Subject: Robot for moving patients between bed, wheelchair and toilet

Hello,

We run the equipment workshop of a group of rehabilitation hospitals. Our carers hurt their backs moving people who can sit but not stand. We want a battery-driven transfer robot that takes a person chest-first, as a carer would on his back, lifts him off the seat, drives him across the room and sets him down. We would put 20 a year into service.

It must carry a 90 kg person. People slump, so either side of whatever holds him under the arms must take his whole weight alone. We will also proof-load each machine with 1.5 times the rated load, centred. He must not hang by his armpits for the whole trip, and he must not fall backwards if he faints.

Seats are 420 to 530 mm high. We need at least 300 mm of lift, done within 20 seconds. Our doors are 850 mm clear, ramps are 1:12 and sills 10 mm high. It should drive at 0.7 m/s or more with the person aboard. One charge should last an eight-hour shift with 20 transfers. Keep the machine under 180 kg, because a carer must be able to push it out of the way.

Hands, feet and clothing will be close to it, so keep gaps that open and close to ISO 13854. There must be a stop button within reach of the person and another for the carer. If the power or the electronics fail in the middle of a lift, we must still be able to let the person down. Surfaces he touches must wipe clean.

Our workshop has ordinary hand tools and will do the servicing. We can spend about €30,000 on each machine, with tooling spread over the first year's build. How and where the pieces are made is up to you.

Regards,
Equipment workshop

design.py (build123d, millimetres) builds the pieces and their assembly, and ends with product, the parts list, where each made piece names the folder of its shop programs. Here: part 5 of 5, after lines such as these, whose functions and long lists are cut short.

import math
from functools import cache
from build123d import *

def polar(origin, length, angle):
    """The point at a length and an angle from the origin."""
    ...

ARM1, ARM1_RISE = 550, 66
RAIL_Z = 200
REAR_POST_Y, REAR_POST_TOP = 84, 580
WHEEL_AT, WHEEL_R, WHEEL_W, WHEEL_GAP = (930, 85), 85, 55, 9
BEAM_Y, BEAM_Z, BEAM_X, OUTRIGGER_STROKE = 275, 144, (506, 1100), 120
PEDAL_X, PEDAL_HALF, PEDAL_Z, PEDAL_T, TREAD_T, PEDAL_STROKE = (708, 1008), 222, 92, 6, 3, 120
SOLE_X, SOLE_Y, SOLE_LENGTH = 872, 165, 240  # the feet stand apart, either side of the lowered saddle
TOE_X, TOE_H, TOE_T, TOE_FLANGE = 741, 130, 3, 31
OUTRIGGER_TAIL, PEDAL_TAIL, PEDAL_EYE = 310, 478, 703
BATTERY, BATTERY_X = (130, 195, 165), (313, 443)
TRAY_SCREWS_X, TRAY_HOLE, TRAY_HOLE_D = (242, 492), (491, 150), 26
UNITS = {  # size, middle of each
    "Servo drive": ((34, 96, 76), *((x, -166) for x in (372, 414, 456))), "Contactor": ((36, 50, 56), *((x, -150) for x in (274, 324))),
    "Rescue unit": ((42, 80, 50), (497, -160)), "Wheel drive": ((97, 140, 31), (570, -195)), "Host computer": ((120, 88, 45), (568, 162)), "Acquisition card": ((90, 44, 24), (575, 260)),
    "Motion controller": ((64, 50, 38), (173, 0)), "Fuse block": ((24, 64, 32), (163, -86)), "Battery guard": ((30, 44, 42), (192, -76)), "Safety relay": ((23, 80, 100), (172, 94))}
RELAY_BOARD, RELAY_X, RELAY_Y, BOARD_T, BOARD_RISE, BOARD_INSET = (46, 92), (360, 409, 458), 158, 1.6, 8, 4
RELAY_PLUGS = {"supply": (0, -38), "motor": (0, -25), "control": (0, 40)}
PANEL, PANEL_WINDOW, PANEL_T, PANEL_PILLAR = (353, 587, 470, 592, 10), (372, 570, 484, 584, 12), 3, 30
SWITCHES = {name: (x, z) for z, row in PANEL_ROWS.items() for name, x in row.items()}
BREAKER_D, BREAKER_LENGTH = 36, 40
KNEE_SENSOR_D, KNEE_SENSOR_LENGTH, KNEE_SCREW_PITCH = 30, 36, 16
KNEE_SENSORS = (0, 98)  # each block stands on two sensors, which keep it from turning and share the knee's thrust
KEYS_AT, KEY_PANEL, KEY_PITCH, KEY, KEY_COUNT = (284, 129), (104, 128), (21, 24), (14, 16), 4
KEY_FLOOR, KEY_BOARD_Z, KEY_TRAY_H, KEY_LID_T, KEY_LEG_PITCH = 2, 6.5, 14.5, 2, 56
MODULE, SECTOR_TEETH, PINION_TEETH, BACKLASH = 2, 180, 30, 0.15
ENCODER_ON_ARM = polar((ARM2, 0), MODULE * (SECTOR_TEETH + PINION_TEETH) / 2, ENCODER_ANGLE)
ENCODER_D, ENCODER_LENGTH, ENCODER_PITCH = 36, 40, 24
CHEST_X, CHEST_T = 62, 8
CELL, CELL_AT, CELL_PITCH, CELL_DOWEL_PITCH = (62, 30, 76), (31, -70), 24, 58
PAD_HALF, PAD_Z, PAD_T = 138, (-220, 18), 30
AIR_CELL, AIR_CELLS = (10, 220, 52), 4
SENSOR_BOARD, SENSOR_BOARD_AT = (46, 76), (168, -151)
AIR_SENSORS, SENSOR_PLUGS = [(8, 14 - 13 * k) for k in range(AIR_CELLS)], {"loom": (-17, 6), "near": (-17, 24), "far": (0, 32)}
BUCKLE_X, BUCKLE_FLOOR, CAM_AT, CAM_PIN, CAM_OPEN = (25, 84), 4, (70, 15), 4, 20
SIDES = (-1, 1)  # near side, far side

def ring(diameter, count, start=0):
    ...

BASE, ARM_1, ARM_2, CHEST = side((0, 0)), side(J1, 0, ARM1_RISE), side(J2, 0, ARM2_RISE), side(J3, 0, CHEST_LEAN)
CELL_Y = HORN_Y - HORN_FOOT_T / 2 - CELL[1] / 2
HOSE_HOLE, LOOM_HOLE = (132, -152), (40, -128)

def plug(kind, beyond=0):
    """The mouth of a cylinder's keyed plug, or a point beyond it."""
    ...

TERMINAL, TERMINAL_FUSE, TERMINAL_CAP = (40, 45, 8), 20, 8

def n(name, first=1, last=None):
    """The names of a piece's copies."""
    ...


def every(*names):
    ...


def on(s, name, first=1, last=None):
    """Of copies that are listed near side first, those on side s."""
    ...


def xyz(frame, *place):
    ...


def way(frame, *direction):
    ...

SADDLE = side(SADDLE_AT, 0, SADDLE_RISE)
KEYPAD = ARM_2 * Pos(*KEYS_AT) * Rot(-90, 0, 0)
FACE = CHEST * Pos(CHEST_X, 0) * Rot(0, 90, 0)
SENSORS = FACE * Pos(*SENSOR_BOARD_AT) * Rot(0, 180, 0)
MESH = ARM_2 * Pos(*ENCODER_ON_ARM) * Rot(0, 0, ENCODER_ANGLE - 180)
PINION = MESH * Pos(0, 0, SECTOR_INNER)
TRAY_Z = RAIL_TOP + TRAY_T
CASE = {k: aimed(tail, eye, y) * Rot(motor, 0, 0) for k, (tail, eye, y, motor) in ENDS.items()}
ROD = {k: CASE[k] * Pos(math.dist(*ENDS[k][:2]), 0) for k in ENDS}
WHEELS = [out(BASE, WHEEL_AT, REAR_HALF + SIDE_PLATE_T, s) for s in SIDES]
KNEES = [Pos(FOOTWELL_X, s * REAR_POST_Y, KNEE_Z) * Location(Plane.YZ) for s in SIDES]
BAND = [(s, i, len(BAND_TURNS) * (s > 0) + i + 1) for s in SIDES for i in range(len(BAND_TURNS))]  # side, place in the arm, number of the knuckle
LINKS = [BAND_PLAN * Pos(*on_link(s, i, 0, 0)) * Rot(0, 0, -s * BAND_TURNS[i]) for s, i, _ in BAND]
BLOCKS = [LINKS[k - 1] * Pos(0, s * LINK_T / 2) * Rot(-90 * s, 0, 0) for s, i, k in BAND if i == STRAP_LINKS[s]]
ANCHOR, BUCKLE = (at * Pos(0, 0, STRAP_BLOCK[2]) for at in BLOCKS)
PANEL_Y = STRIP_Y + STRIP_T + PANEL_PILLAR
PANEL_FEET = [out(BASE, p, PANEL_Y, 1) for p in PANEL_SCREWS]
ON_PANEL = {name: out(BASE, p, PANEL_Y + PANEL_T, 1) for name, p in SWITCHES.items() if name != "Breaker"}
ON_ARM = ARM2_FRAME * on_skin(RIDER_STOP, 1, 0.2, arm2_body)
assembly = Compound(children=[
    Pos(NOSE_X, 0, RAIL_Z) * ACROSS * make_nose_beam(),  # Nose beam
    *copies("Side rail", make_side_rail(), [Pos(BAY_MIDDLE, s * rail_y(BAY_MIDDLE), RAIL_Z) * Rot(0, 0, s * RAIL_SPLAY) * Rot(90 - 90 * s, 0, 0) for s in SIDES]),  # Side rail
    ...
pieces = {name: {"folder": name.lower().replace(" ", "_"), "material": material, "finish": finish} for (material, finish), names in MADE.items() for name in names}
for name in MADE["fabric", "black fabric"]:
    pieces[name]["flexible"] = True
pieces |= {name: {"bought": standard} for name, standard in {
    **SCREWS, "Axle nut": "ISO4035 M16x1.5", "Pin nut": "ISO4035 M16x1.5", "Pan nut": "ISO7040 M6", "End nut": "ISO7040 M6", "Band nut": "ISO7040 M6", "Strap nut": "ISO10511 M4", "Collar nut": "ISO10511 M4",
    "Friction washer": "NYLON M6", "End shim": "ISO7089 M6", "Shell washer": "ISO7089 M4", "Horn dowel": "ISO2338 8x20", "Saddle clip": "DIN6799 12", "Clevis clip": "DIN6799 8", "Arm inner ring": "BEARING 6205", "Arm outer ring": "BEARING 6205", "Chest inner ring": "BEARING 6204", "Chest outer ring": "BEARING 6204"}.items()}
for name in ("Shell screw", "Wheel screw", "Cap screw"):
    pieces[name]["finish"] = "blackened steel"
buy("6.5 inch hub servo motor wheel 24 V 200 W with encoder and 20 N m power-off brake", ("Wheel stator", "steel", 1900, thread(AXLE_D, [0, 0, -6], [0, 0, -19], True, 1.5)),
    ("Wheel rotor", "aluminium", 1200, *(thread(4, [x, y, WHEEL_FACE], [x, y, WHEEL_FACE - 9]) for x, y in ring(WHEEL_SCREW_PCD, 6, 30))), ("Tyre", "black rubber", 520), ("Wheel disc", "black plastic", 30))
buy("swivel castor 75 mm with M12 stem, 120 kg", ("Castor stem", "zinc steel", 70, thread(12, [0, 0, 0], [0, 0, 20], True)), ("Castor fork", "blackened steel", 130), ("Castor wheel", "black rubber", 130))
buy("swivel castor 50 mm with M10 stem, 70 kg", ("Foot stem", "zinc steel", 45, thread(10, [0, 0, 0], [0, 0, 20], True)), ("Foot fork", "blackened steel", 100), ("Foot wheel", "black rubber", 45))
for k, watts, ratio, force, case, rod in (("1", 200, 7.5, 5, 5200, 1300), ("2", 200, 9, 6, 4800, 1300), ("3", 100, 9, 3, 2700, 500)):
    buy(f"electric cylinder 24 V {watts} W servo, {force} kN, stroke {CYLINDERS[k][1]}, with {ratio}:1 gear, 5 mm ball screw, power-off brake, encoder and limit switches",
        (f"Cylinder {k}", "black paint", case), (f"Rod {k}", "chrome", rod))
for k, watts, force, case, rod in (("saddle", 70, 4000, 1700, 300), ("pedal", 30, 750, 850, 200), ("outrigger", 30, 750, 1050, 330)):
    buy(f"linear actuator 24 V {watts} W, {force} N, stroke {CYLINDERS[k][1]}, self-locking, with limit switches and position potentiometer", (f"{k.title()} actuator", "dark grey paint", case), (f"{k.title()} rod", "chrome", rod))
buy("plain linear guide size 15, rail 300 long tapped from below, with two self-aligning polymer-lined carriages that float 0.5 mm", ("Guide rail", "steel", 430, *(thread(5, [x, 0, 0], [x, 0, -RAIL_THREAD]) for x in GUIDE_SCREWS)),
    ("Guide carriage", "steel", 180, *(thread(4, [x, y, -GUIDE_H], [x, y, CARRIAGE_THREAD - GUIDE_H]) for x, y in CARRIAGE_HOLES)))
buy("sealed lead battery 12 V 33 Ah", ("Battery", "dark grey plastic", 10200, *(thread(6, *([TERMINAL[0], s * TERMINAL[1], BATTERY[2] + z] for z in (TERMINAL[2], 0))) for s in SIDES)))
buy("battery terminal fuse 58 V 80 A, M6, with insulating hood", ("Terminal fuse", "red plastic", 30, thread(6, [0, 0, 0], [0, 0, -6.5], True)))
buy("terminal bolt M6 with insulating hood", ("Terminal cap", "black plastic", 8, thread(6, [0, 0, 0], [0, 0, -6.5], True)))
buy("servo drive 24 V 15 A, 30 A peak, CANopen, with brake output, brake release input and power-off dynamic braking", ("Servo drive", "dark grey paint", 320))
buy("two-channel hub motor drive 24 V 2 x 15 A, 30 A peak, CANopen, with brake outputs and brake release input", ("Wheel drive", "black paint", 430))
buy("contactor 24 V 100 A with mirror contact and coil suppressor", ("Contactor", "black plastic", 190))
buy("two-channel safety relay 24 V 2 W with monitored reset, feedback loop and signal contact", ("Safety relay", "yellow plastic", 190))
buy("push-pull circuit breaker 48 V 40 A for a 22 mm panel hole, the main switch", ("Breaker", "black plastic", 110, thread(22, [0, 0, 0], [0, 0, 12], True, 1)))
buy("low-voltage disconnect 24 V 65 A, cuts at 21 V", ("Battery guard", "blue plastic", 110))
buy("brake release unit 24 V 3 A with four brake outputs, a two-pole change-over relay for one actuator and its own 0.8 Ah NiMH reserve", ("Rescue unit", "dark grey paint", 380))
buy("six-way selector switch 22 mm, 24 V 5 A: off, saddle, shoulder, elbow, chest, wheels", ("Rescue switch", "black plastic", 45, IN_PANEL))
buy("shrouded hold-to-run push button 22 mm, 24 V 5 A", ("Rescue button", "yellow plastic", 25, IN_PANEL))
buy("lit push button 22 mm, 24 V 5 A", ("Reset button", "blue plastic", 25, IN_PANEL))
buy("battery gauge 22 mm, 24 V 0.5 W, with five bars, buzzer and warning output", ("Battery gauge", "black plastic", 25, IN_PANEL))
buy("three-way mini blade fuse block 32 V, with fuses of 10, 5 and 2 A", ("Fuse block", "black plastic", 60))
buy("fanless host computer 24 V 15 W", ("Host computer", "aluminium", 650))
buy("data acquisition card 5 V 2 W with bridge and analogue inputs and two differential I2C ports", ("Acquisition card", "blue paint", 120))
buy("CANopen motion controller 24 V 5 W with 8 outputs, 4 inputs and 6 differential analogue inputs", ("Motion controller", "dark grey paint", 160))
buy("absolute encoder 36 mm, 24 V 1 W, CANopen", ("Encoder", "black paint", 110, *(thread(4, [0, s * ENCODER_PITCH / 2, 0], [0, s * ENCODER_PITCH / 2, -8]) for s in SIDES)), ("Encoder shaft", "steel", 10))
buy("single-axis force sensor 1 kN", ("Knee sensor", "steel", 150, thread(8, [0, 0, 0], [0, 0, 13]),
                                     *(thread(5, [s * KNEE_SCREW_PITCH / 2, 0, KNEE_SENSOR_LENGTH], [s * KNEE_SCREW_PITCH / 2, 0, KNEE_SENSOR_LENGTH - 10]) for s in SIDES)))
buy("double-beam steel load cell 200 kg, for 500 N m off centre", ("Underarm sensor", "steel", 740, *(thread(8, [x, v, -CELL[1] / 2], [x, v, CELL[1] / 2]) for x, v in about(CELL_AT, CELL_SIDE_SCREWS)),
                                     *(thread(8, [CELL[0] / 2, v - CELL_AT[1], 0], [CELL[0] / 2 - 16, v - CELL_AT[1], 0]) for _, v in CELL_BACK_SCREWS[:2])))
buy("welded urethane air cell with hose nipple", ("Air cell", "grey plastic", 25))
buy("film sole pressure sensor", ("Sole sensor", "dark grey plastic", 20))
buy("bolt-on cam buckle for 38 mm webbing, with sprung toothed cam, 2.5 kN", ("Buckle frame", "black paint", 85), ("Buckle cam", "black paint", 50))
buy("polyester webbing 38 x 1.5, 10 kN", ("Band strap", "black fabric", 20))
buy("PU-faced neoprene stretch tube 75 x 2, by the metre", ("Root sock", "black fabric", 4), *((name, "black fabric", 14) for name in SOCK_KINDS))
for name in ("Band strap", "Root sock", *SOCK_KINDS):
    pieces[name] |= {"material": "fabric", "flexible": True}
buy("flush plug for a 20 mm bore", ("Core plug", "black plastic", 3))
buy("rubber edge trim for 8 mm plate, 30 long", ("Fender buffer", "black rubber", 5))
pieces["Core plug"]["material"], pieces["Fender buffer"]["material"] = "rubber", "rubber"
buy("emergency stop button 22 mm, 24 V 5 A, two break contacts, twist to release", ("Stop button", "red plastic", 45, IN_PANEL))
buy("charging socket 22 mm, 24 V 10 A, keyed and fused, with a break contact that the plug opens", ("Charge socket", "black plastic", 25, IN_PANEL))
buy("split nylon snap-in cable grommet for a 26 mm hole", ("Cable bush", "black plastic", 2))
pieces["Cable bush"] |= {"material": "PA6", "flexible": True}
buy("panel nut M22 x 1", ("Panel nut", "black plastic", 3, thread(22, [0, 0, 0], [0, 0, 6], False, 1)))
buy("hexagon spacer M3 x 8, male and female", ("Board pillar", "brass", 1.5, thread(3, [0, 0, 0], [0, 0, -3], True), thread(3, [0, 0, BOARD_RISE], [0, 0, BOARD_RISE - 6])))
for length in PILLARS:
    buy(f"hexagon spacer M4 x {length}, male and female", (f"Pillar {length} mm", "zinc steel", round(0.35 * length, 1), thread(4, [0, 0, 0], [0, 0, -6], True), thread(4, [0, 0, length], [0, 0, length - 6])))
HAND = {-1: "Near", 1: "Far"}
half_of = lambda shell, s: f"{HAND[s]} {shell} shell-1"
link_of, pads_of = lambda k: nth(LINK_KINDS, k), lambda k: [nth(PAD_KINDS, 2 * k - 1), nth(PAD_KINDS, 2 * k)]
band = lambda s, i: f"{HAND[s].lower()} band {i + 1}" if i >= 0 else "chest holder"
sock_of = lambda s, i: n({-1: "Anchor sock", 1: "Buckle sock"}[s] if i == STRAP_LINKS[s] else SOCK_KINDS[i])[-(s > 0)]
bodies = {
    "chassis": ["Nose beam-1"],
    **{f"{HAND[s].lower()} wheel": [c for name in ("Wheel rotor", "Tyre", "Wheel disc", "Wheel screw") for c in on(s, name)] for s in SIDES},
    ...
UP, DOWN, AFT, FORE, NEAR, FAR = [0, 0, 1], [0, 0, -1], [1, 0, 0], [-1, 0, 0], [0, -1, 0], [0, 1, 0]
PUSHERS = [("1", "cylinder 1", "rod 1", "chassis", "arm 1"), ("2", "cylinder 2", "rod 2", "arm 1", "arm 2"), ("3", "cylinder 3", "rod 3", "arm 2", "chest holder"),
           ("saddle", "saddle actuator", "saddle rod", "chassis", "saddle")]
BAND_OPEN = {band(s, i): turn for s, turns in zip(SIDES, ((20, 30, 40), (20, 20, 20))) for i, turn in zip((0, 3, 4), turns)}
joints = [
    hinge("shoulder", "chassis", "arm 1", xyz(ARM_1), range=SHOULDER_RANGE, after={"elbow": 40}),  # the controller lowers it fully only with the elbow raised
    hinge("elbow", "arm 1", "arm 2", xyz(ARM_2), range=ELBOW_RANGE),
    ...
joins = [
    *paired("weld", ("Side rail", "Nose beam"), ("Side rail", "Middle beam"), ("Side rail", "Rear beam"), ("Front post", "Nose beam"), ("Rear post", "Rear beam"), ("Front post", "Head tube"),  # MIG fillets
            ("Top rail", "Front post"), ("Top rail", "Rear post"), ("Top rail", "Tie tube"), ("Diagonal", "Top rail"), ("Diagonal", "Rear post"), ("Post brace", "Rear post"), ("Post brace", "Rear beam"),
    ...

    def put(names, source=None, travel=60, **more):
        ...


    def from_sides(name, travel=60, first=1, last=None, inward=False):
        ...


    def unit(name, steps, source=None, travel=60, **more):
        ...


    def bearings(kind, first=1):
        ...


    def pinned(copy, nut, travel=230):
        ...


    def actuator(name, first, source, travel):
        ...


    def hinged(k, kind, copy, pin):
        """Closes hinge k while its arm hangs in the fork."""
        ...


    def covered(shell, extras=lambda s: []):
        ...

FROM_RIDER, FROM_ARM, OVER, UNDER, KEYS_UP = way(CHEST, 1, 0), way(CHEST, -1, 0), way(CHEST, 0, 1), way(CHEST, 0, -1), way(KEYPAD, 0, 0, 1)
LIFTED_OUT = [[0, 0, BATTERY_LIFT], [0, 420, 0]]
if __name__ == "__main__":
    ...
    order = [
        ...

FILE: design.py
        put("Front post", UP), put("Rear post", UP), put("Head tube", UP), *from_sides("Diagonal"), put("Post brace", UP), put("Top rail", UP, 120), put("Tie tube", UP),
        put(["Tail lug-1"], UP), put(["Tail lug-2"], UP), put("Nose strip", FORE), put("Saddle cheek", UP),
        *(step for name in ("Shoulder cheek", "Shell strip", "Shell tab", "Side plate") for step in from_sides(name)), put("Outrigger sleeve", UP, 120), put("Guide shelf", DOWN),
        put(["Castor stem", "Castor fork", "Castor wheel"], DOWN),
        *(step for s in SIDES for step in (put([c for name in ("Wheel stator", "Wheel rotor", "Tyre", "Wheel disc") for c in on(s, name)], [0, s, 0]), put(on(s, "Axle nut"), [0, -s, 0], 160))),
        *from_sides("Wheel screw", 20),
        put(n("Liner")[::2], FORE, 40), put(n("Liner")[1::2], AFT, 40), *from_sides("Liner screw", 20, inward=True),
        *(step for s in SIDES for step in unit(f"{HAND[s].lower()} outrigger", [
            put(on(s, "Outrigger beam")), put(on(s, "Foot post"), DOWN), put([c for name in ("Foot stem", "Foot fork", "Foot wheel") for c in on(s, name)], DOWN),
            put(f"{HAND[s]} cap", AFT, 120), put(on(s, "Cap screw"), [0, -s, 0], 30)], AFT, 520)),
        put(["Guide rail", "Guide carriage"], UP, 140), put("Carriage screw", DOWN, 30),
        *unit("pedal", [put("Pedal"), put("Pedal fork", DOWN), put("Fork screw", UP, 30)], UP, 160), put("Pedal screw", UP, 30),
        put("Tread", UP, 140), put("Sole sensor", UP),
        *unit("battery pan", [put("Battery pan"), put(n("Pan lug")[::2], DOWN), put(n("Pan lug")[1::2], DOWN), put("Battery buffer", UP, 80), put("Battery chock", UP, 80)], DOWN, 280),
        put("Pan bolt", DOWN, 80), *(put([f"Pan nut-{k + 1}"], path=[[0, 0, 22], [0, 260 * SIDES[k // 2], 0]]) for k in range(4)),
        *unit("crossbar", [put("Crossbar"), *from_sides("End plate"), put(["Crossbar lug-1"], DOWN), put(["Crossbar lug-2"], DOWN)], DOWN, 160),
        put("End shim", DOWN, 40), *from_sides("End bolt", 70), *from_sides("End nut", 20, inward=True),
        *actuator("Pedal", 3, DOWN, 80), *actuator("Outrigger", 5, DOWN, 80),
        put(["Drive tray", "Control tray"], UP, 20), put("Front tray", path=[[0, 0, 20], [50, 0, 0], [0, 400, 0]]), put("Tray screw", UP, 20), put("Cable bush", UP, 20),
        *(put(name, path=[[0, 0, 20], [10, 0, 0], [0, math.copysign(300, middle[1]), 0]]) for name, (_, middle, *_) in UNITS.items()), put("Unit screw", UP, 20),
        put(n("Board pillar", 1, 12), UP, 20), put("Relay board", UP, 20), put(n("Board screw", 1, 12), UP, 20),
        put(["Battery-2"], path=[[-BATTERY[0], 0, 0], *LIFTED_OUT]), put(["Battery-1"], path=LIFTED_OUT),
        *unit("battery strap", [put("Battery strap"), put("Battery pad", DOWN, 100)], path=[[0, 0, 100], [0, 400, 0]]),
        put("Strap screw", UP, 20), put("Strap nut", DOWN, 20), put(["Terminal fuse", "Terminal cap"], UP, 20),
        put("Fender buffer", UP, 20), put("Footwell cover", AFT, 480), put("Footwell screw", AFT, 20),
        put("Toe board", path=[[0, 0, 20], [400, 0, 0]]), put("Toe board screw", UP, 20), put("Knee sensor", AFT), put("Knee bolt", FORE),
        *unit("saddle", [put("Saddle hub"), put("Saddle strut", way(SADDLE, 0, 1)), *from_sides("Saddle gusset"), put(["Saddle crank-1"], FAR), put(["Saddle crank-2"], FAR),
                         put("Seat pan", way(SADDLE, 0, 1)), *from_sides("Saddle bush", 30), put("Seat", way(SADDLE, 0, 1))], UP, 450),
        put("Saddle pin", NEAR, 150), put("Saddle clip", UP, 40), *actuator("Saddle", 1, UP, 200),
        put(["Cylinder 1", "Rod 1"], way(CASE["1"], 1, 0), 400), *pinned("Lift pin-1", 9, 60), put("Deck collar", way(CASE["1"], 1, 0), 540), put("Collar screw", UP, 60), put("Collar nut", DOWN, 15),
        *unit("arm 1", [put(["Arm 1 plate-2"]), put(["Arm hub", "Arm 1 rung"], NEAR), put(["Arm 1 plate-1"], NEAR), *from_sides("Hub screw", 40, 1, 24), *from_sides("Rung screw", 40, 1, 4),
                        *(step for k in (1, 2) for step in (bearings("Arm", 2 * k - 1)[1], put([f"Arm hub tube-{k}"], NEAR, 160), bearings("Arm", 2 * k - 1)[0]))], UP, 200),
        *hinged(1, "Arm", 1, "Hinge pin-1"), put(["Short spacer 1-1", "Long spacer 1-1"], way(ARM_1, 0, -1)), *pinned("Arm 1 pin-1", 6),
        put(["Cylinder 2", "Rod 2"], way(CASE["2"], 1, 0), 300), put(["Short spacer 1-2", "Long spacer 1-2"], way(ARM_1, 0, 1), 90), *pinned("Arm 1 pin-2", 7),
        put("Near gaiter", in_place="tied"), put("Far gaiter", in_place="tied"), put("Near shroud", in_place="tied"), put("Far shroud", in_place="tied"),  # wrapped
        put("Near knuckle", NEAR, 120), put("Far knuckle", FAR, 120), *from_sides("Knuckle screw", 30),
        *unit("arm 2", [put(["Arm 2 plate-1"]), *unit("encoder", [put(["Encoder", "Encoder shaft"]), put("Pinion", FAR, 30), put("Pinion set screw", way(PINION, 0, -1), 10)], FAR), put("Encoder screw", NEAR, 30),
                        put("Gear guard", way(MESH, 1, 0), 260), put("Guard screw", NEAR, 40),
                        *unit("key panel", [put("Key tray"), put("Key board", KEYS_UP), put("Key mat", KEYS_UP), put("Key lid", KEYS_UP), put("Key lid screw", KEYS_UP, 20),
                                            put("Key shelf", way(KEYPAD, 0, 0, -1)), put("Key leg screw", way(KEYPAD, 0, 0, -1), 40)], FAR),
                        put("Arm 2 rung", FAR), put(["Arm 2 plate-2"], FAR), *from_sides("Rung screw", 40, 5), *from_sides("Shelf screw", 40),
                        put(["Cylinder 3", "Rod 3"], way(CASE["3"], -1, 0), 500), put("Tail spacer", way(ARM_2, -1, 0), 170), *pinned("Arm 2 pin-2", 5)], UP, 350),
        *hinged(2, "Arm", 2, "Hinge pin-2"), put(["Short spacer 2", "Long spacer 2"], way(ARM_2, 0, -1)), *pinned("Arm 2 pin-1", 4),
        *unit("chest hub", [put("Chest hub"), *from_sides("Sector"), *from_sides("Hub screw", 40, 25), bearings("Chest")[1], put("Chest hub tube", NEAR, 160), bearings("Chest")[0]], way(PINION, 1, 0), 260),
        *hinged(3, "Chest", 1, "Chest pin-1"), put("Sector spacer", DOWN, 130), *pinned("Sector pin-1", 8),
        *covered("arm 2", lambda s: [put(["Stop button-2"], way(ON_ARM, 0, 0, 1)), put(["Panel nut-1"], way(ON_ARM, 0, 0, -1), 150)] * (s > 0)), *covered("arm 1"),
        *unit("chest plate", [put("Chest plate"), put("Band root", FROM_RIDER), put("Band root screw", FROM_ARM, 30), put("Underarm sensor", FROM_ARM), put(n("Sensor screw", 1, 4), FROM_RIDER, 30),
                              put(n("Board pillar", 13), FROM_ARM, 20), put("Sensor board", FROM_ARM), put(n("Board screw", 13), FROM_ARM, 20)], FROM_RIDER, 120),
        put("Chest plate screw", FROM_RIDER, 30),
        *(step for s in SIDES for step in unit(f"{HAND[s].lower()} horn", [
            put(on(s, "Horn core")), put(on(s, "Horn foot"), UNDER), *(put([copy], way(at, 0, 0, -1), 20) for copy, at in zip(n("Core plug"), CORE_ENDS) if copy in on(s, "Core plug")),
            put(on(s, "Horn"), in_place="poured"), put(on(s, "Horn dowel"), [0, s, 0], 30)], [0, s, 0], 100)),
        *from_sides("Sensor screw", 30, 5),
        *(put(f"{HAND[s]} housing", path=[way(CHEST, -66, 0), way(CHEST, 0, -30), way(CHEST, 0, -40, -22 * s), way(CHEST, 0, -130), [0, 120 * s, 0]]) for s in SIDES),
        put(["Chest pad", "Chest bolster"], FROM_RIDER), put("Air cell", FROM_RIDER),
        *(step for _, _, k in BAND for step in (put([f"Friction washer-{k}"], UNDER), put([link_of(k)], way(LINKS[k - 1], 1, 0), 25), put([f"Band bolt-{k}"], OVER, 55), put([f"Band nut-{k}"], UNDER, 20))),
        *(put(n("Root pad")[k::2] + n("Band pad")[k::2] + n("Strap pad")[k::2], source, 40) for k, source in enumerate((OVER, UNDER))),
        put("Root sock", in_place="threaded"), *(put([sock_of(s, i)], in_place="threaded") for s, i, _ in BAND),  # each arm's sock is drawn on from the tip
        *(put(on(s, "Strap block"), way(at, 0, 0, 1), 20) for s, at in zip(SIDES, BLOCKS)), put("Strap anchor", way(ANCHOR, 0, 0, 1), 20), put("Anchor screw", way(ANCHOR, 0, 0, 1), 30),
        put(["Buckle frame", "Buckle cam"], way(BUCKLE, 0, 0, 1), 20), put("Buckle screw", way(BUCKLE, 0, 0, 1), 40),
        put("Band strap", in_place="threaded"), put("Housing screw", FROM_RIDER, 30),
        put(n(f"Pillar {PANEL_PILLAR} mm")[-len(PANEL_FEET):], FAR, 20),
        *unit("switch panel", [put("Switch panel"), put([f"{name}-1" for name in ON_PANEL], FAR), put(n("Panel nut", 3), NEAR), put("Breaker", NEAR), put(["Panel nut-2"], FAR)], FAR), put("Panel screw", FAR, 20),
        *covered("base", lambda s: [put(f"{HAND[s]} leaf", [0, s, 0]), put(on(s, "Pivot cap"), [0, s, 0]), put(on(s, "Deck apron"), UP)]),
        *(put(on(s, "Knee block"), path=[[30, 0, 0], [0, 200 * s, 100]]) for s in SIDES), put("Knee screw", AFT, 45), put("Knee pad", AFT, 20)]

    # ---- Wiring
    def lead(d, *runs, colour="black"):
        """A cable along runs of (body, corner, corner, ...); it hangs free from one run to the next."""
        stops = []
        for body, *corners in runs:
            points = [Vector(*p) for p in corners]
            legs = [(b - a).normalized() for a, b in zip(points, points[1:])]
            for p, a, b in zip(points, legs[:1] + legs, legs + legs[-1:]):
                reach = 3.5 * d * (a - b).length / (a + b).length
                stops += [[body, [round(v, 2) for v in at], [round(v, 4) for v in leg]] for at, leg in ([(p - a * reach, a), (p + b * reach, b)] if reach > 0.01 else [(p, a)])]
        return {"d": d, "finish": f"{colour} rubber", "through": stops}

    def port(copy, offset, row=0):
        """A socket on top of a cased unit."""
        name, _, k = copy.partition("-")
        size, (x, y) = UNITS[name][0], UNITS[name][int(k or 1)]
        return x + row, y + offset, TRAY_Z + size[2]

    def tag(name, depth, angle=-90, beyond=0):
        """A terminal on the side of a switch's body, behind the panel, or a point beyond it."""
        x, z = polar(SWITCHES[name], (BREAKER_D / 2 if name == "Breaker" else 10) + beyond, angle)
        return x, PANEL_Y - depth, z

    relay = lambda k, name: (RELAY_X[k] + RELAY_PLUGS[name][0], RELAY_Y + RELAY_PLUGS[name][1], TRAY_Z + BOARD_RISE + BOARD_T)
    rise = lambda p, z: [p, (p[0], p[1], z)]
    drop = lambda p, z: rise(p, z)[::-1]
    run = lambda d, *corners, colour="black": lead(d, ("chassis", *corners), colour=colour)
    hop = lambda d, a, b, z, *by, colour="black": run(d, *rise(a, z), *((*p, z) for p in by), *drop(b, z), colour=colour)
    lane = lambda frame, y, *places: [xyz(frame, *p, -y) for p in places]
    plugged = lambda kind, beyond: [xyz(CASE[kind], *plug(kind, length)) for length in (beyond, 0)]
    on_sensors = lambda place, *heights: [xyz(SENSORS, *place, BOARD_RISE + BOARD_T + height) for height in heights]
    BATTERY_STUD, LOAD_STUD, MINUS_STUD = tag("Breaker", 8), tag("Breaker", 20), port("Battery guard", 3)
    to_shoulder = lambda y, z, *before: ("chassis", *before, (172 + y / 3, y, z), (172 + y / 3, y, 539), (100, y, 539), (62, y, 548))
    # The loom bows out in front of the shoulder's hub. It passes over the elbow's hub and hangs from there in a loop to the rung of arm 2, with slack to spare over the whole range
    up_arm = lambda y, top: ("arm 1", *lane(ARM_1, y, (110, 46), (135, 26), (280, 56)), *lane(ARM_1, top, (420, 56), *(polar((ARM1, 0), 60, a) for a in (68, 20, -27)), (ARM1 + 30, -46)))
    from_loop = lambda y, *after: ("arm 2", *lane(ARM_2, y, (200, -62), (228, -10)), *after)
    up_tray = lambda k, z, end, top: [(TRAY_HOLE[0], TRAY_HOLE[1] + k, z), (TRAY_HOLE[0], TRAY_HOLE[1] + k, top), *drop(end, top)]

    # Rails. Battery: two 12 V 33 Ah in series, 24 V, each with an 80 A fuse on its plus post, through the 40 A breaker on the switch panel, which is the main switch, and the battery guard.
    # Its leads are 10 mm2, and the feeders up to the drives and the fuse block are flat twin 6 mm2.
    # Charging: 10 A from the fused socket to the breaker's battery stud and the guard's minus stud, so that neither lies in its way. The plug opens the stop circuit: nothing moves on charge.
    # The gauge shows the charge. At a quarter it sounds, and the controller then finishes the transfer but starts no new lift; the guard cuts only at 21 V.
    # Drives: 24 V behind two contactors in series, 26 A lifting or 21 A driving, never both. The safety relay holds both in. Either stop button opens both its channels, and so can the controller:
    # all drives die and their brakes fall in. Power comes back only by the reset button, with both contactors proved open by their mirror contacts and all the controller's outputs off.
    # Fuse block: relay boards 10 A (behind the contactors); controller, host, encoder, gauge and the rescue unit's charger 5 A; safety relay and coils 2 A. Sensors: 5 V 0.5 A from the acquisition card.
    # Rescue: 24 V 3 A from the rescue unit's own reserve, with no need of battery, contactors or computer. The switch only chooses; nothing is fed but while the shrouded button is held.
    # It lifts the brake of cylinder 1, 2 or 3, which then sinks at about 10 mm/s against its motor on the drive's braking resistor, or frees the wheels, or runs the saddle down:
    # the saddle's motor is wired through the unit's change-over relay, which first takes both its leads off the relay board.
    # Cylinders 2, 3 and 1 (motor, brake, encoder, limit switches): servo drives 1 to 3, 30 A, by a hybrid cable each. Hub wheels (motor, brake, encoder): the wheel drive, by a hybrid cable each.
    # Outrigger, pedal and saddle actuators (motor, potentiometer): reversing relay boards 1 to 3, fused 5 A, by a five-core cable each. Each board gives the motion controller position and,
    # on a pair of its own, current at 1 V/A: it stops an axis that meets an obstacle, lifts only with the outriggers out, and keeps chest holder and saddle apart. Drives and the chest encoder: CANopen.
    # Knee and sole sensors: acquisition card. Key board, and the sensor board with its air cells and underarm sensors: a differential I2C port of the card each, by shielded twisted pairs.
    # Each cable but those of battery and charging socket carries its own return. Plugs and the ties that hold the loom to tubes, trays, hubs and rungs are left out
    cables = [
        # Battery, charging and feeders
        hop(6, xyz(MINUS[0], 0, 0, TERMINAL_CAP), xyz(PLUS[1], 0, 0, TERMINAL_FUSE), 326), hop(6, xyz(MINUS[1], 0, 0, TERMINAL_CAP), MINUS_STUD, 312, (403, -108), (235, -108)),
        hop(6, xyz(PLUS[0], 0, 0, TERMINAL_FUSE), BATTERY_STUD, 400, (398, -45), colour="red"),
        run(6, *rise(LOAD_STUD, 492), (200, 114, 492), (200, 114, 440), *drop(port("Battery guard", 12), 440), colour="red"),
        run(4, tag("Charge socket", 14, 180), *drop(BATTERY_STUD, SWITCHES["Charge socket"][1]), colour="red"), hop(4, tag("Charge socket", 21), MINUS_STUD, 480, (380, 94), (208, 94)),
        hop(7, port("Battery guard", -13), port("Contactor-1", 14), 305, (225, -125), colour="red"), hop(7, port("Contactor-1", -14), port("Contactor-2", -6), 306, colour="red"),
        hop(7, port("Contactor-2", -15), port("Servo drive-1", -36), 326, colour="red"),
        *(hop(7, port(f"Servo drive-{k}", -6), end, 328, colour="red") for k, end in enumerate((port("Servo drive-2", -36), port("Servo drive-3", -36), port("Wheel drive", -10)), 1)),
        hop(5, port("Battery guard", -5), port("Fuse block", -16), 285, colour="red"), hop(5, port("Contactor-2", 4), port("Fuse block", -23), 322, colour="red"),
        run(5, *rise(port("Fuse block", 10), 280), (198, -45, 280), (198, 60, 260), (245, 120, 258), *drop(relay(0, "supply"), 258), colour="red"),
        *(hop(5, relay(k, "supply"), relay(k + 1, "supply"), 258, colour="red") for k in (0, 1)),

        hop(4, port("Fuse block", 23), port("Motion controller", -16, -4), 278, colour="red"),
        # Control
        run(5, *rise(port("Motion controller", 16, 4), 281), (192, 45, 281), (192, 140, 258), (340, 215, 258), (420, 215, 258), (500, 200, 290), *drop(port("Host computer", 0), 290), colour="blue"),
        hop(4, port("Host computer", 30), port("Acquisition card", -15), 286, colour="grey"),
        hop(4, port("Motion controller", -16, 4), port("Servo drive-1", 8), 336, (205, -40), (232, -112), (345, -112), colour="green"),
        *(hop(4, port(f"Servo drive-{k}", 18), end, 318, colour="green") for k, end in enumerate((port("Servo drive-2", 8), port("Servo drive-3", 8), port("Wheel drive", 30)), 1)),
        *(run(3, *rise(port("Motion controller", 10 - 4 * k, 4), 274), (207 + 4 * k, 34 - 3 * k, 274), (207 + 4 * k, 136 - 4 * k, 268), (330, 206, 246 + 4 * k), *drop(relay(k, "control"), 246 + 4 * k), colour="grey") for k in range(3)),
        *(hop(3, tag("Battery gauge", depth), port("Motion controller", y, row), z, (230, PANEL_Y - depth), (196 + row, 70), (196 + row, y), colour="grey") for depth, y, row, z in ((20, 11, -4, 471), (16, -8, 4, 458))),
        # Stop circuit
        hop(3, port("Fuse block", 17), port("Safety relay", -30), 340, (150, -10), colour="red"), hop(4, port("Safety relay", -22), port("Motion controller", 17, -4), 348, colour="grey"),
        run(4, tag("Stop button", 26, 180), *rise(tag("Stop button", 26, 180, 14), 475), (230, PANEL_Y - 26, 475), *drop(port("Safety relay", 8), 475), colour="yellow"),
        *(hop(3, tag("Reset button", depth), port("Safety relay", y), z, (192, PANEL_Y - depth), colour="yellow") for depth, y, z in ((20, 16, 467), (26, 32, 462))),
        hop(3, tag("Charge socket", 15), port("Safety relay", 24), 480, (190, 107), colour="yellow"),
        lead(4, to_shoulder(-12, 400, *rise(port("Safety relay", 0), 400), (155, 60, 400)), up_arm(-12, 48), from_loop(48, *(xyz(ON_ARM, 0, 0, -depth) for depth in (70, 34)))),
        *(hop(4, port("Safety relay", 8 * k - 22), port(f"Contactor-{k}", 16 * k - 18), 348 + 8 * k, (205, 50), (215, -110), colour="yellow") for k in (1, 2)),
        # Rescue
        run(4, tag("Rescue switch", 12, 180), *rise(tag("Rescue switch", 12, 180, 14), 396), (441, -100, 396), *drop(port("Rescue unit", 23), 396), colour="grey"),
        run(4, tag("Rescue switch", 20), tag("Rescue button", 20, 90), colour="grey"),
        *(hop(4, port("Rescue unit", offset), end, z, *by, colour="red") for offset, end, z, *by in (
            (-32, port("Wheel drive", -25), 304), (-26, port("Servo drive-3", -20), 316), (-8, port("Servo drive-2", -20), 340), (-2, port("Servo drive-1", -20), 346), (11, port("Fuse block", 0), 352, (240, -160)))),
        run(5, *rise(relay(2, "motor"), 284), (530, 100, 284), (580, 60, 284), (580, 60, RAIL_Z), (580, -85, RAIL_Z), (580, -85, 294), *drop(port("Rescue unit", 17), 294)),
        lead(5, ("chassis", *rise(port("Rescue unit", 30), 404), (450, -100, 404), (450, 40, 404), (500, 40, 404), (500, 40, 490)), ("saddle actuator", *plugged("saddle", 5))),
        # Motors
        *(run(6, *rise(port("Wheel drive", 52 * s), z), *by, (760, 241 * s, z), (760, 241 * s, WHEEL_AT[1]), (WHEEL_AT[0], 241 * s, WHEEL_AT[1]), xyz(wheel, 0, 0, -19))
          for s, wheel, z, by in ((-1, WHEELS[0], 292, []), (1, WHEELS[1], 278, [(610, -85, 278), (610, -85, RAIL_Z), (610, 60, RAIL_Z), (610, 60, 278), (610, 241, 278)]))),
        lead(7, ("chassis", *rise(port("Servo drive-3", 34), 330), (520, -115, 330), (585, -112, 305), (605, -100, 290)), ("cylinder 1", *plugged("1", 5)), colour="orange"),
        lead(7, to_shoulder(18, 410, *rise(port("Servo drive-1", 34), 410), (235, -132, 410)), ("cylinder 2", *plugged("2", 4)), colour="orange"),
        lead(7, to_shoulder(-36, 422, *rise(port("Servo drive-2", 34), 422), (190, -120, 422)), up_arm(-36, -50),
             from_loop(-50, *lane(ARM_2, -50, (190, 58), (86, 62)), *lane(ARM_2, -25, (86, 65))), ("cylinder 3", *plugged("3", 4))),
        run(5, *plugged("pedal", 27)[::-1], (PEDAL_TAIL - 25, TRAY_HOLE[1] - 8, 90), *up_tray(-8, 90, relay(1, "motor"), 272)),
        run(5, *plugged("outrigger", 27)[::-1], (OUTRIGGER_TAIL - 25, TRAY_HOLE[1] - 2, 98), *up_tray(-2, 98, relay(0, "motor"), 260)),
        # Sensors and keys
        *(run(3, xyz(at, 0, -KNEE_SENSOR_D / 2, 16 + 2 * s), (696 + 2 * s, s * REAR_POST_Y, 410), (696 + 2 * s, 128 + 2 * s, 410), (590, 128 + 2 * s, 410), (590, 150, 315 + 2 * s),
              *drop(port("Acquisition card", -9 + 2 * s), 315 + 2 * s), colour="grey") for s, at in zip(SIDES, KNEES)),
        *(run(3, xyz(at, 0, KNEE_SENSORS[1] - KNEE_SENSOR_D / 2, 16), xyz(at, 0, KNEE_SENSOR_D / 2, 16), colour="grey") for at in KNEES),
        *(lead(1, ("pedal", (SOLE_X - SOLE_LENGTH / 2, s * SOLE_Y, 101.6), *((TOE_X + 5 + s, y, z) for y, z in ((s * SOLE_Y, 101.6), (232 + 2 * s, 101.6), (232 + 2 * s, 94))), (680, 232 + 2 * s, 94)),
               ("chassis", (770, 298 + 2 * s, 94), (782, 298 + 2 * s, 94), (782, 298 + 2 * s, 118), (690, 298 + 2 * s, 118), (560, 200, 118), *up_tray(6 + 2 * s, 118, port("Acquisition card", 13 + s), 278)), colour="grey") for s in SIDES),
        lead(4, to_shoulder(-50, 300, *rise(port("Motion controller", -6, -4), 300)), up_arm(-50, -60),
             from_loop(-60, *lane(ARM_2, -72, (270, -12), (ENCODER_ON_ARM[0], -12), (ENCODER_ON_ARM[0], ENCODER_ON_ARM[1] + ENCODER_D / 2)))),
        lead(4, to_shoulder(-22, 384, *rise(port("Acquisition card", 0), 265), (345, 225, 240), (200, 160, 240), (200, 130, 384)), up_arm(-22, -38),
             from_loop(-38, *lane(ARM_2, -38, (240, 74), (KEYS_AT[0], 74)), *lane(ARM_2, 0, (KEYS_AT[0], 74), (KEYS_AT[0], KEYS_AT[1] + KEY_BOARD_Z)))),
        lead(4, to_shoulder(-4, 392, *rise(port("Acquisition card", 6), 265), (345, 230, 235), (194, 162, 235), (194, 130, 392)), up_arm(-4, 56),
             from_loop(56, *lane(ARM_2, 56, (305, -2)), *lane(ARM_2, 8, (305, -2), (325, 22))),
             ("chest holder", *lane(CHEST, 8, (-45, 26), (-58, 4), (-39, -43), (42, -66), (42, LOOM_HOLE[1] - 1)), *lane(CHEST, 127, (42, LOOM_HOLE[1] - 1)), *lane(CHEST, 150, (24, -142)), *on_sensors(SENSOR_PLUGS["loom"], 28, 0))),
        lead(3, ("chest holder", *lane(CHEST, -CELL_Y, (38, CELL_AT[1] - CELL[2] / 2), (38, LOOM_HOLE[1] + 2)), *on_sensors(SENSOR_PLUGS["near"], 14.4, 0)), colour="grey"),
        lead(3, ("chest holder", *lane(CHEST, SENSOR_BOARD_AT[0], (28, CELL_AT[1] - CELL[2] / 2)), *on_sensors(SENSOR_PLUGS["far"], 24.4, 0)), colour="grey"),
        *(lead(3, ("chest holder", xyz(cell, AIR_CELL[1] / 2, shift, 2), xyz(cell, HOSE_HOLE[0] + a, shift, 2), *(xyz(FACE, HOSE_HOLE[0] + a, HOSE_HOLE[1] + b, z) for z in (CHEST_T + PAD_T + 2, -52)),  # air hoses
                   *on_sensors(sensor, 42.4, 0)), colour="white") for cell, sensor, (a, b), shift in zip(CELLS, AIR_SENSORS[::-1], ring(5, 4, 225), (0, 16, 0, 0)))]

    product = {
        "name": "Piggyback patient transfer robot", "yearly": 20, "pieces": pieces, "bodies": bodies, "joins": joins, "joints": joints,
        "loops": [{"between": [rod, driven], "at": xyz(ROD[k]), "axis": NEAR} for k, _, rod, _, driven in PUSHERS],
        "stops": [{"joint": joint, "at": at, "between": [f"{name} rod-1", f"{name} actuator-1"]}
                  for joint, name, stroke in (("pedal", "Pedal", PEDAL_STROKE), ("outriggers", "Outrigger", OUTRIGGER_STROKE)) for at in (0, stroke)],
        "bends": [[f"{hand} {cover}-1", other] for hand in HAND.values() for cover, others in (
            ("gaiter", ["Arm 1 pin-1", "Arm hub-2", "Deck collar-1", "Short spacer 1-1" if hand == "Near" else "Long spacer 1-1"]),
            ("shroud", ["Arm 2 pin-1", "Far arm 2 shell-1", "Long spacer 2-1" if hand == "Near" else "Short spacer 2-1"])) for other in others]
        + [["Band strap-1", other] for other in every("Buckle frame", "Buckle cam", "Buckle screw")] + [[*on(s, "Deck apron"), half_of("arm 1", s)] for s in SIDES],
        "slings": [[sock_of(s, i), band(s, i), band(s, i - 1)] for s, i, _ in BAND],
        "couples": [{"follows": "encoder", "drive": "chest tilt", "ratio": -SECTOR_TEETH / PINION_TEETH, "between": ["Pinion-1", "Sector-1"]}],
        # A hinge's rating is its cylinder's force times the shortest lever in its range: 5 kN x 0.287 m, 6 kN x 0.177 m, 3 kN x 0.087 m and, for the saddle, 4 kN x 0.087 m.
        # A servo's holding brake bears its motor's rated torque at least: 0.64, 0.64 and 0.32 N m
        # Saddle, pedal and outriggers have no brake: their screws lock themselves
        "drives": [
            {"joint": "shoulder", "by": ["Cylinder 1-1", "Rod 1-1"], "rated": 1400, "peak": 2100, "speed": 5, "brake": True},
            {"joint": "elbow", "by": ["Cylinder 2-1", "Rod 2-1"], "rated": 1060, "peak": 1590, "speed": 5, "brake": True},
            {"joint": "chest tilt", "by": ["Cylinder 3-1", "Rod 3-1"], "rated": 260, "peak": 390, "speed": 14, "brake": True},
            {"joint": "saddle", "by": ["Saddle actuator-1", "Saddle rod-1"], "rated": 345, "peak": 415, "speed": 3, "brake": True},
            {"joint": "pedal", "by": ["Pedal actuator-1", "Pedal rod-1"], "rated": 750, "peak": 900, "speed": 12, "brake": True},
            {"joint": "outriggers", "by": ["Outrigger actuator-1", "Outrigger rod-1"], "rated": 750, "peak": 900, "speed": 12, "brake": True},
            *({"joint": f"{HAND[s].lower()} wheel", "by": on(s, "Wheel stator") + on(s, "Wheel rotor"), "rated": 12, "peak": 25, "speed": 540, "brake": True} for s in SIDES)],
        # With a rider it stands a 15 degree slope at carrying height, but only 6 with the arm fully raised: the controller allows that unloaded only.
        "tools": [{"on": "Chest plate-1", "at": xyz(CHEST, 200, 0), "payload_kg": 90}],
        "rolls": {"along": AFT, "wheels": [["near wheel", "Tyre-1"], ["far wheel", "Tyre-2"], ["castor wheel", "Castor wheel-1"]]},
        "carries": [{"on": ["Chest plate-1", *n("Horn core")], "newtons": 883}],
        "cables": cables, "order": order,
        "show": [
            {"move": {"outriggers": OUTRIGGER_STROKE, "buckle": CAM_OPEN}, "seconds": 0.5},
            {"move": {"pedal": PEDAL_STROKE, "shoulder": -8, "elbow": 8, **BAND_OPEN}, "seconds": 0.9},
            {"move": {"buckle": 0, **dict.fromkeys(BAND_OPEN, 0)}, "seconds": 0.7},
            {"move": {"chest tilt": 34, "elbow": 14}, "seconds": 1},
            {"move": {"elbow": 26, "chest tilt": 24}, "seconds": 0.9},
            {"move": {"shoulder": 12, "elbow": 0, "chest tilt": 30, "saddle": 60, "pedal": 0}, "seconds": 1.2},
            {"move": {"outriggers": 0, "roll": -400}, "seconds": 1.2},
            {"move": {"saddle": 0}, "seconds": 0.5},
            {"move": {"shoulder": 0, "chest tilt": 0}, "seconds": 0.9}],
        "spec": {"size": [None, 755, None], "grams": 163000, "volts": 24,
                 "loads": [{"on": "Seat pan-1", "newtons": 883, "way": way(SADDLE, 0, -1)}, {"on": "Pedal-1", "newtons": 883, "way": DOWN},
                           {"on": "Horn core-1", "newtons": 883, "way": DOWN, "at": xyz(CORE_ENDS[1])}]}}
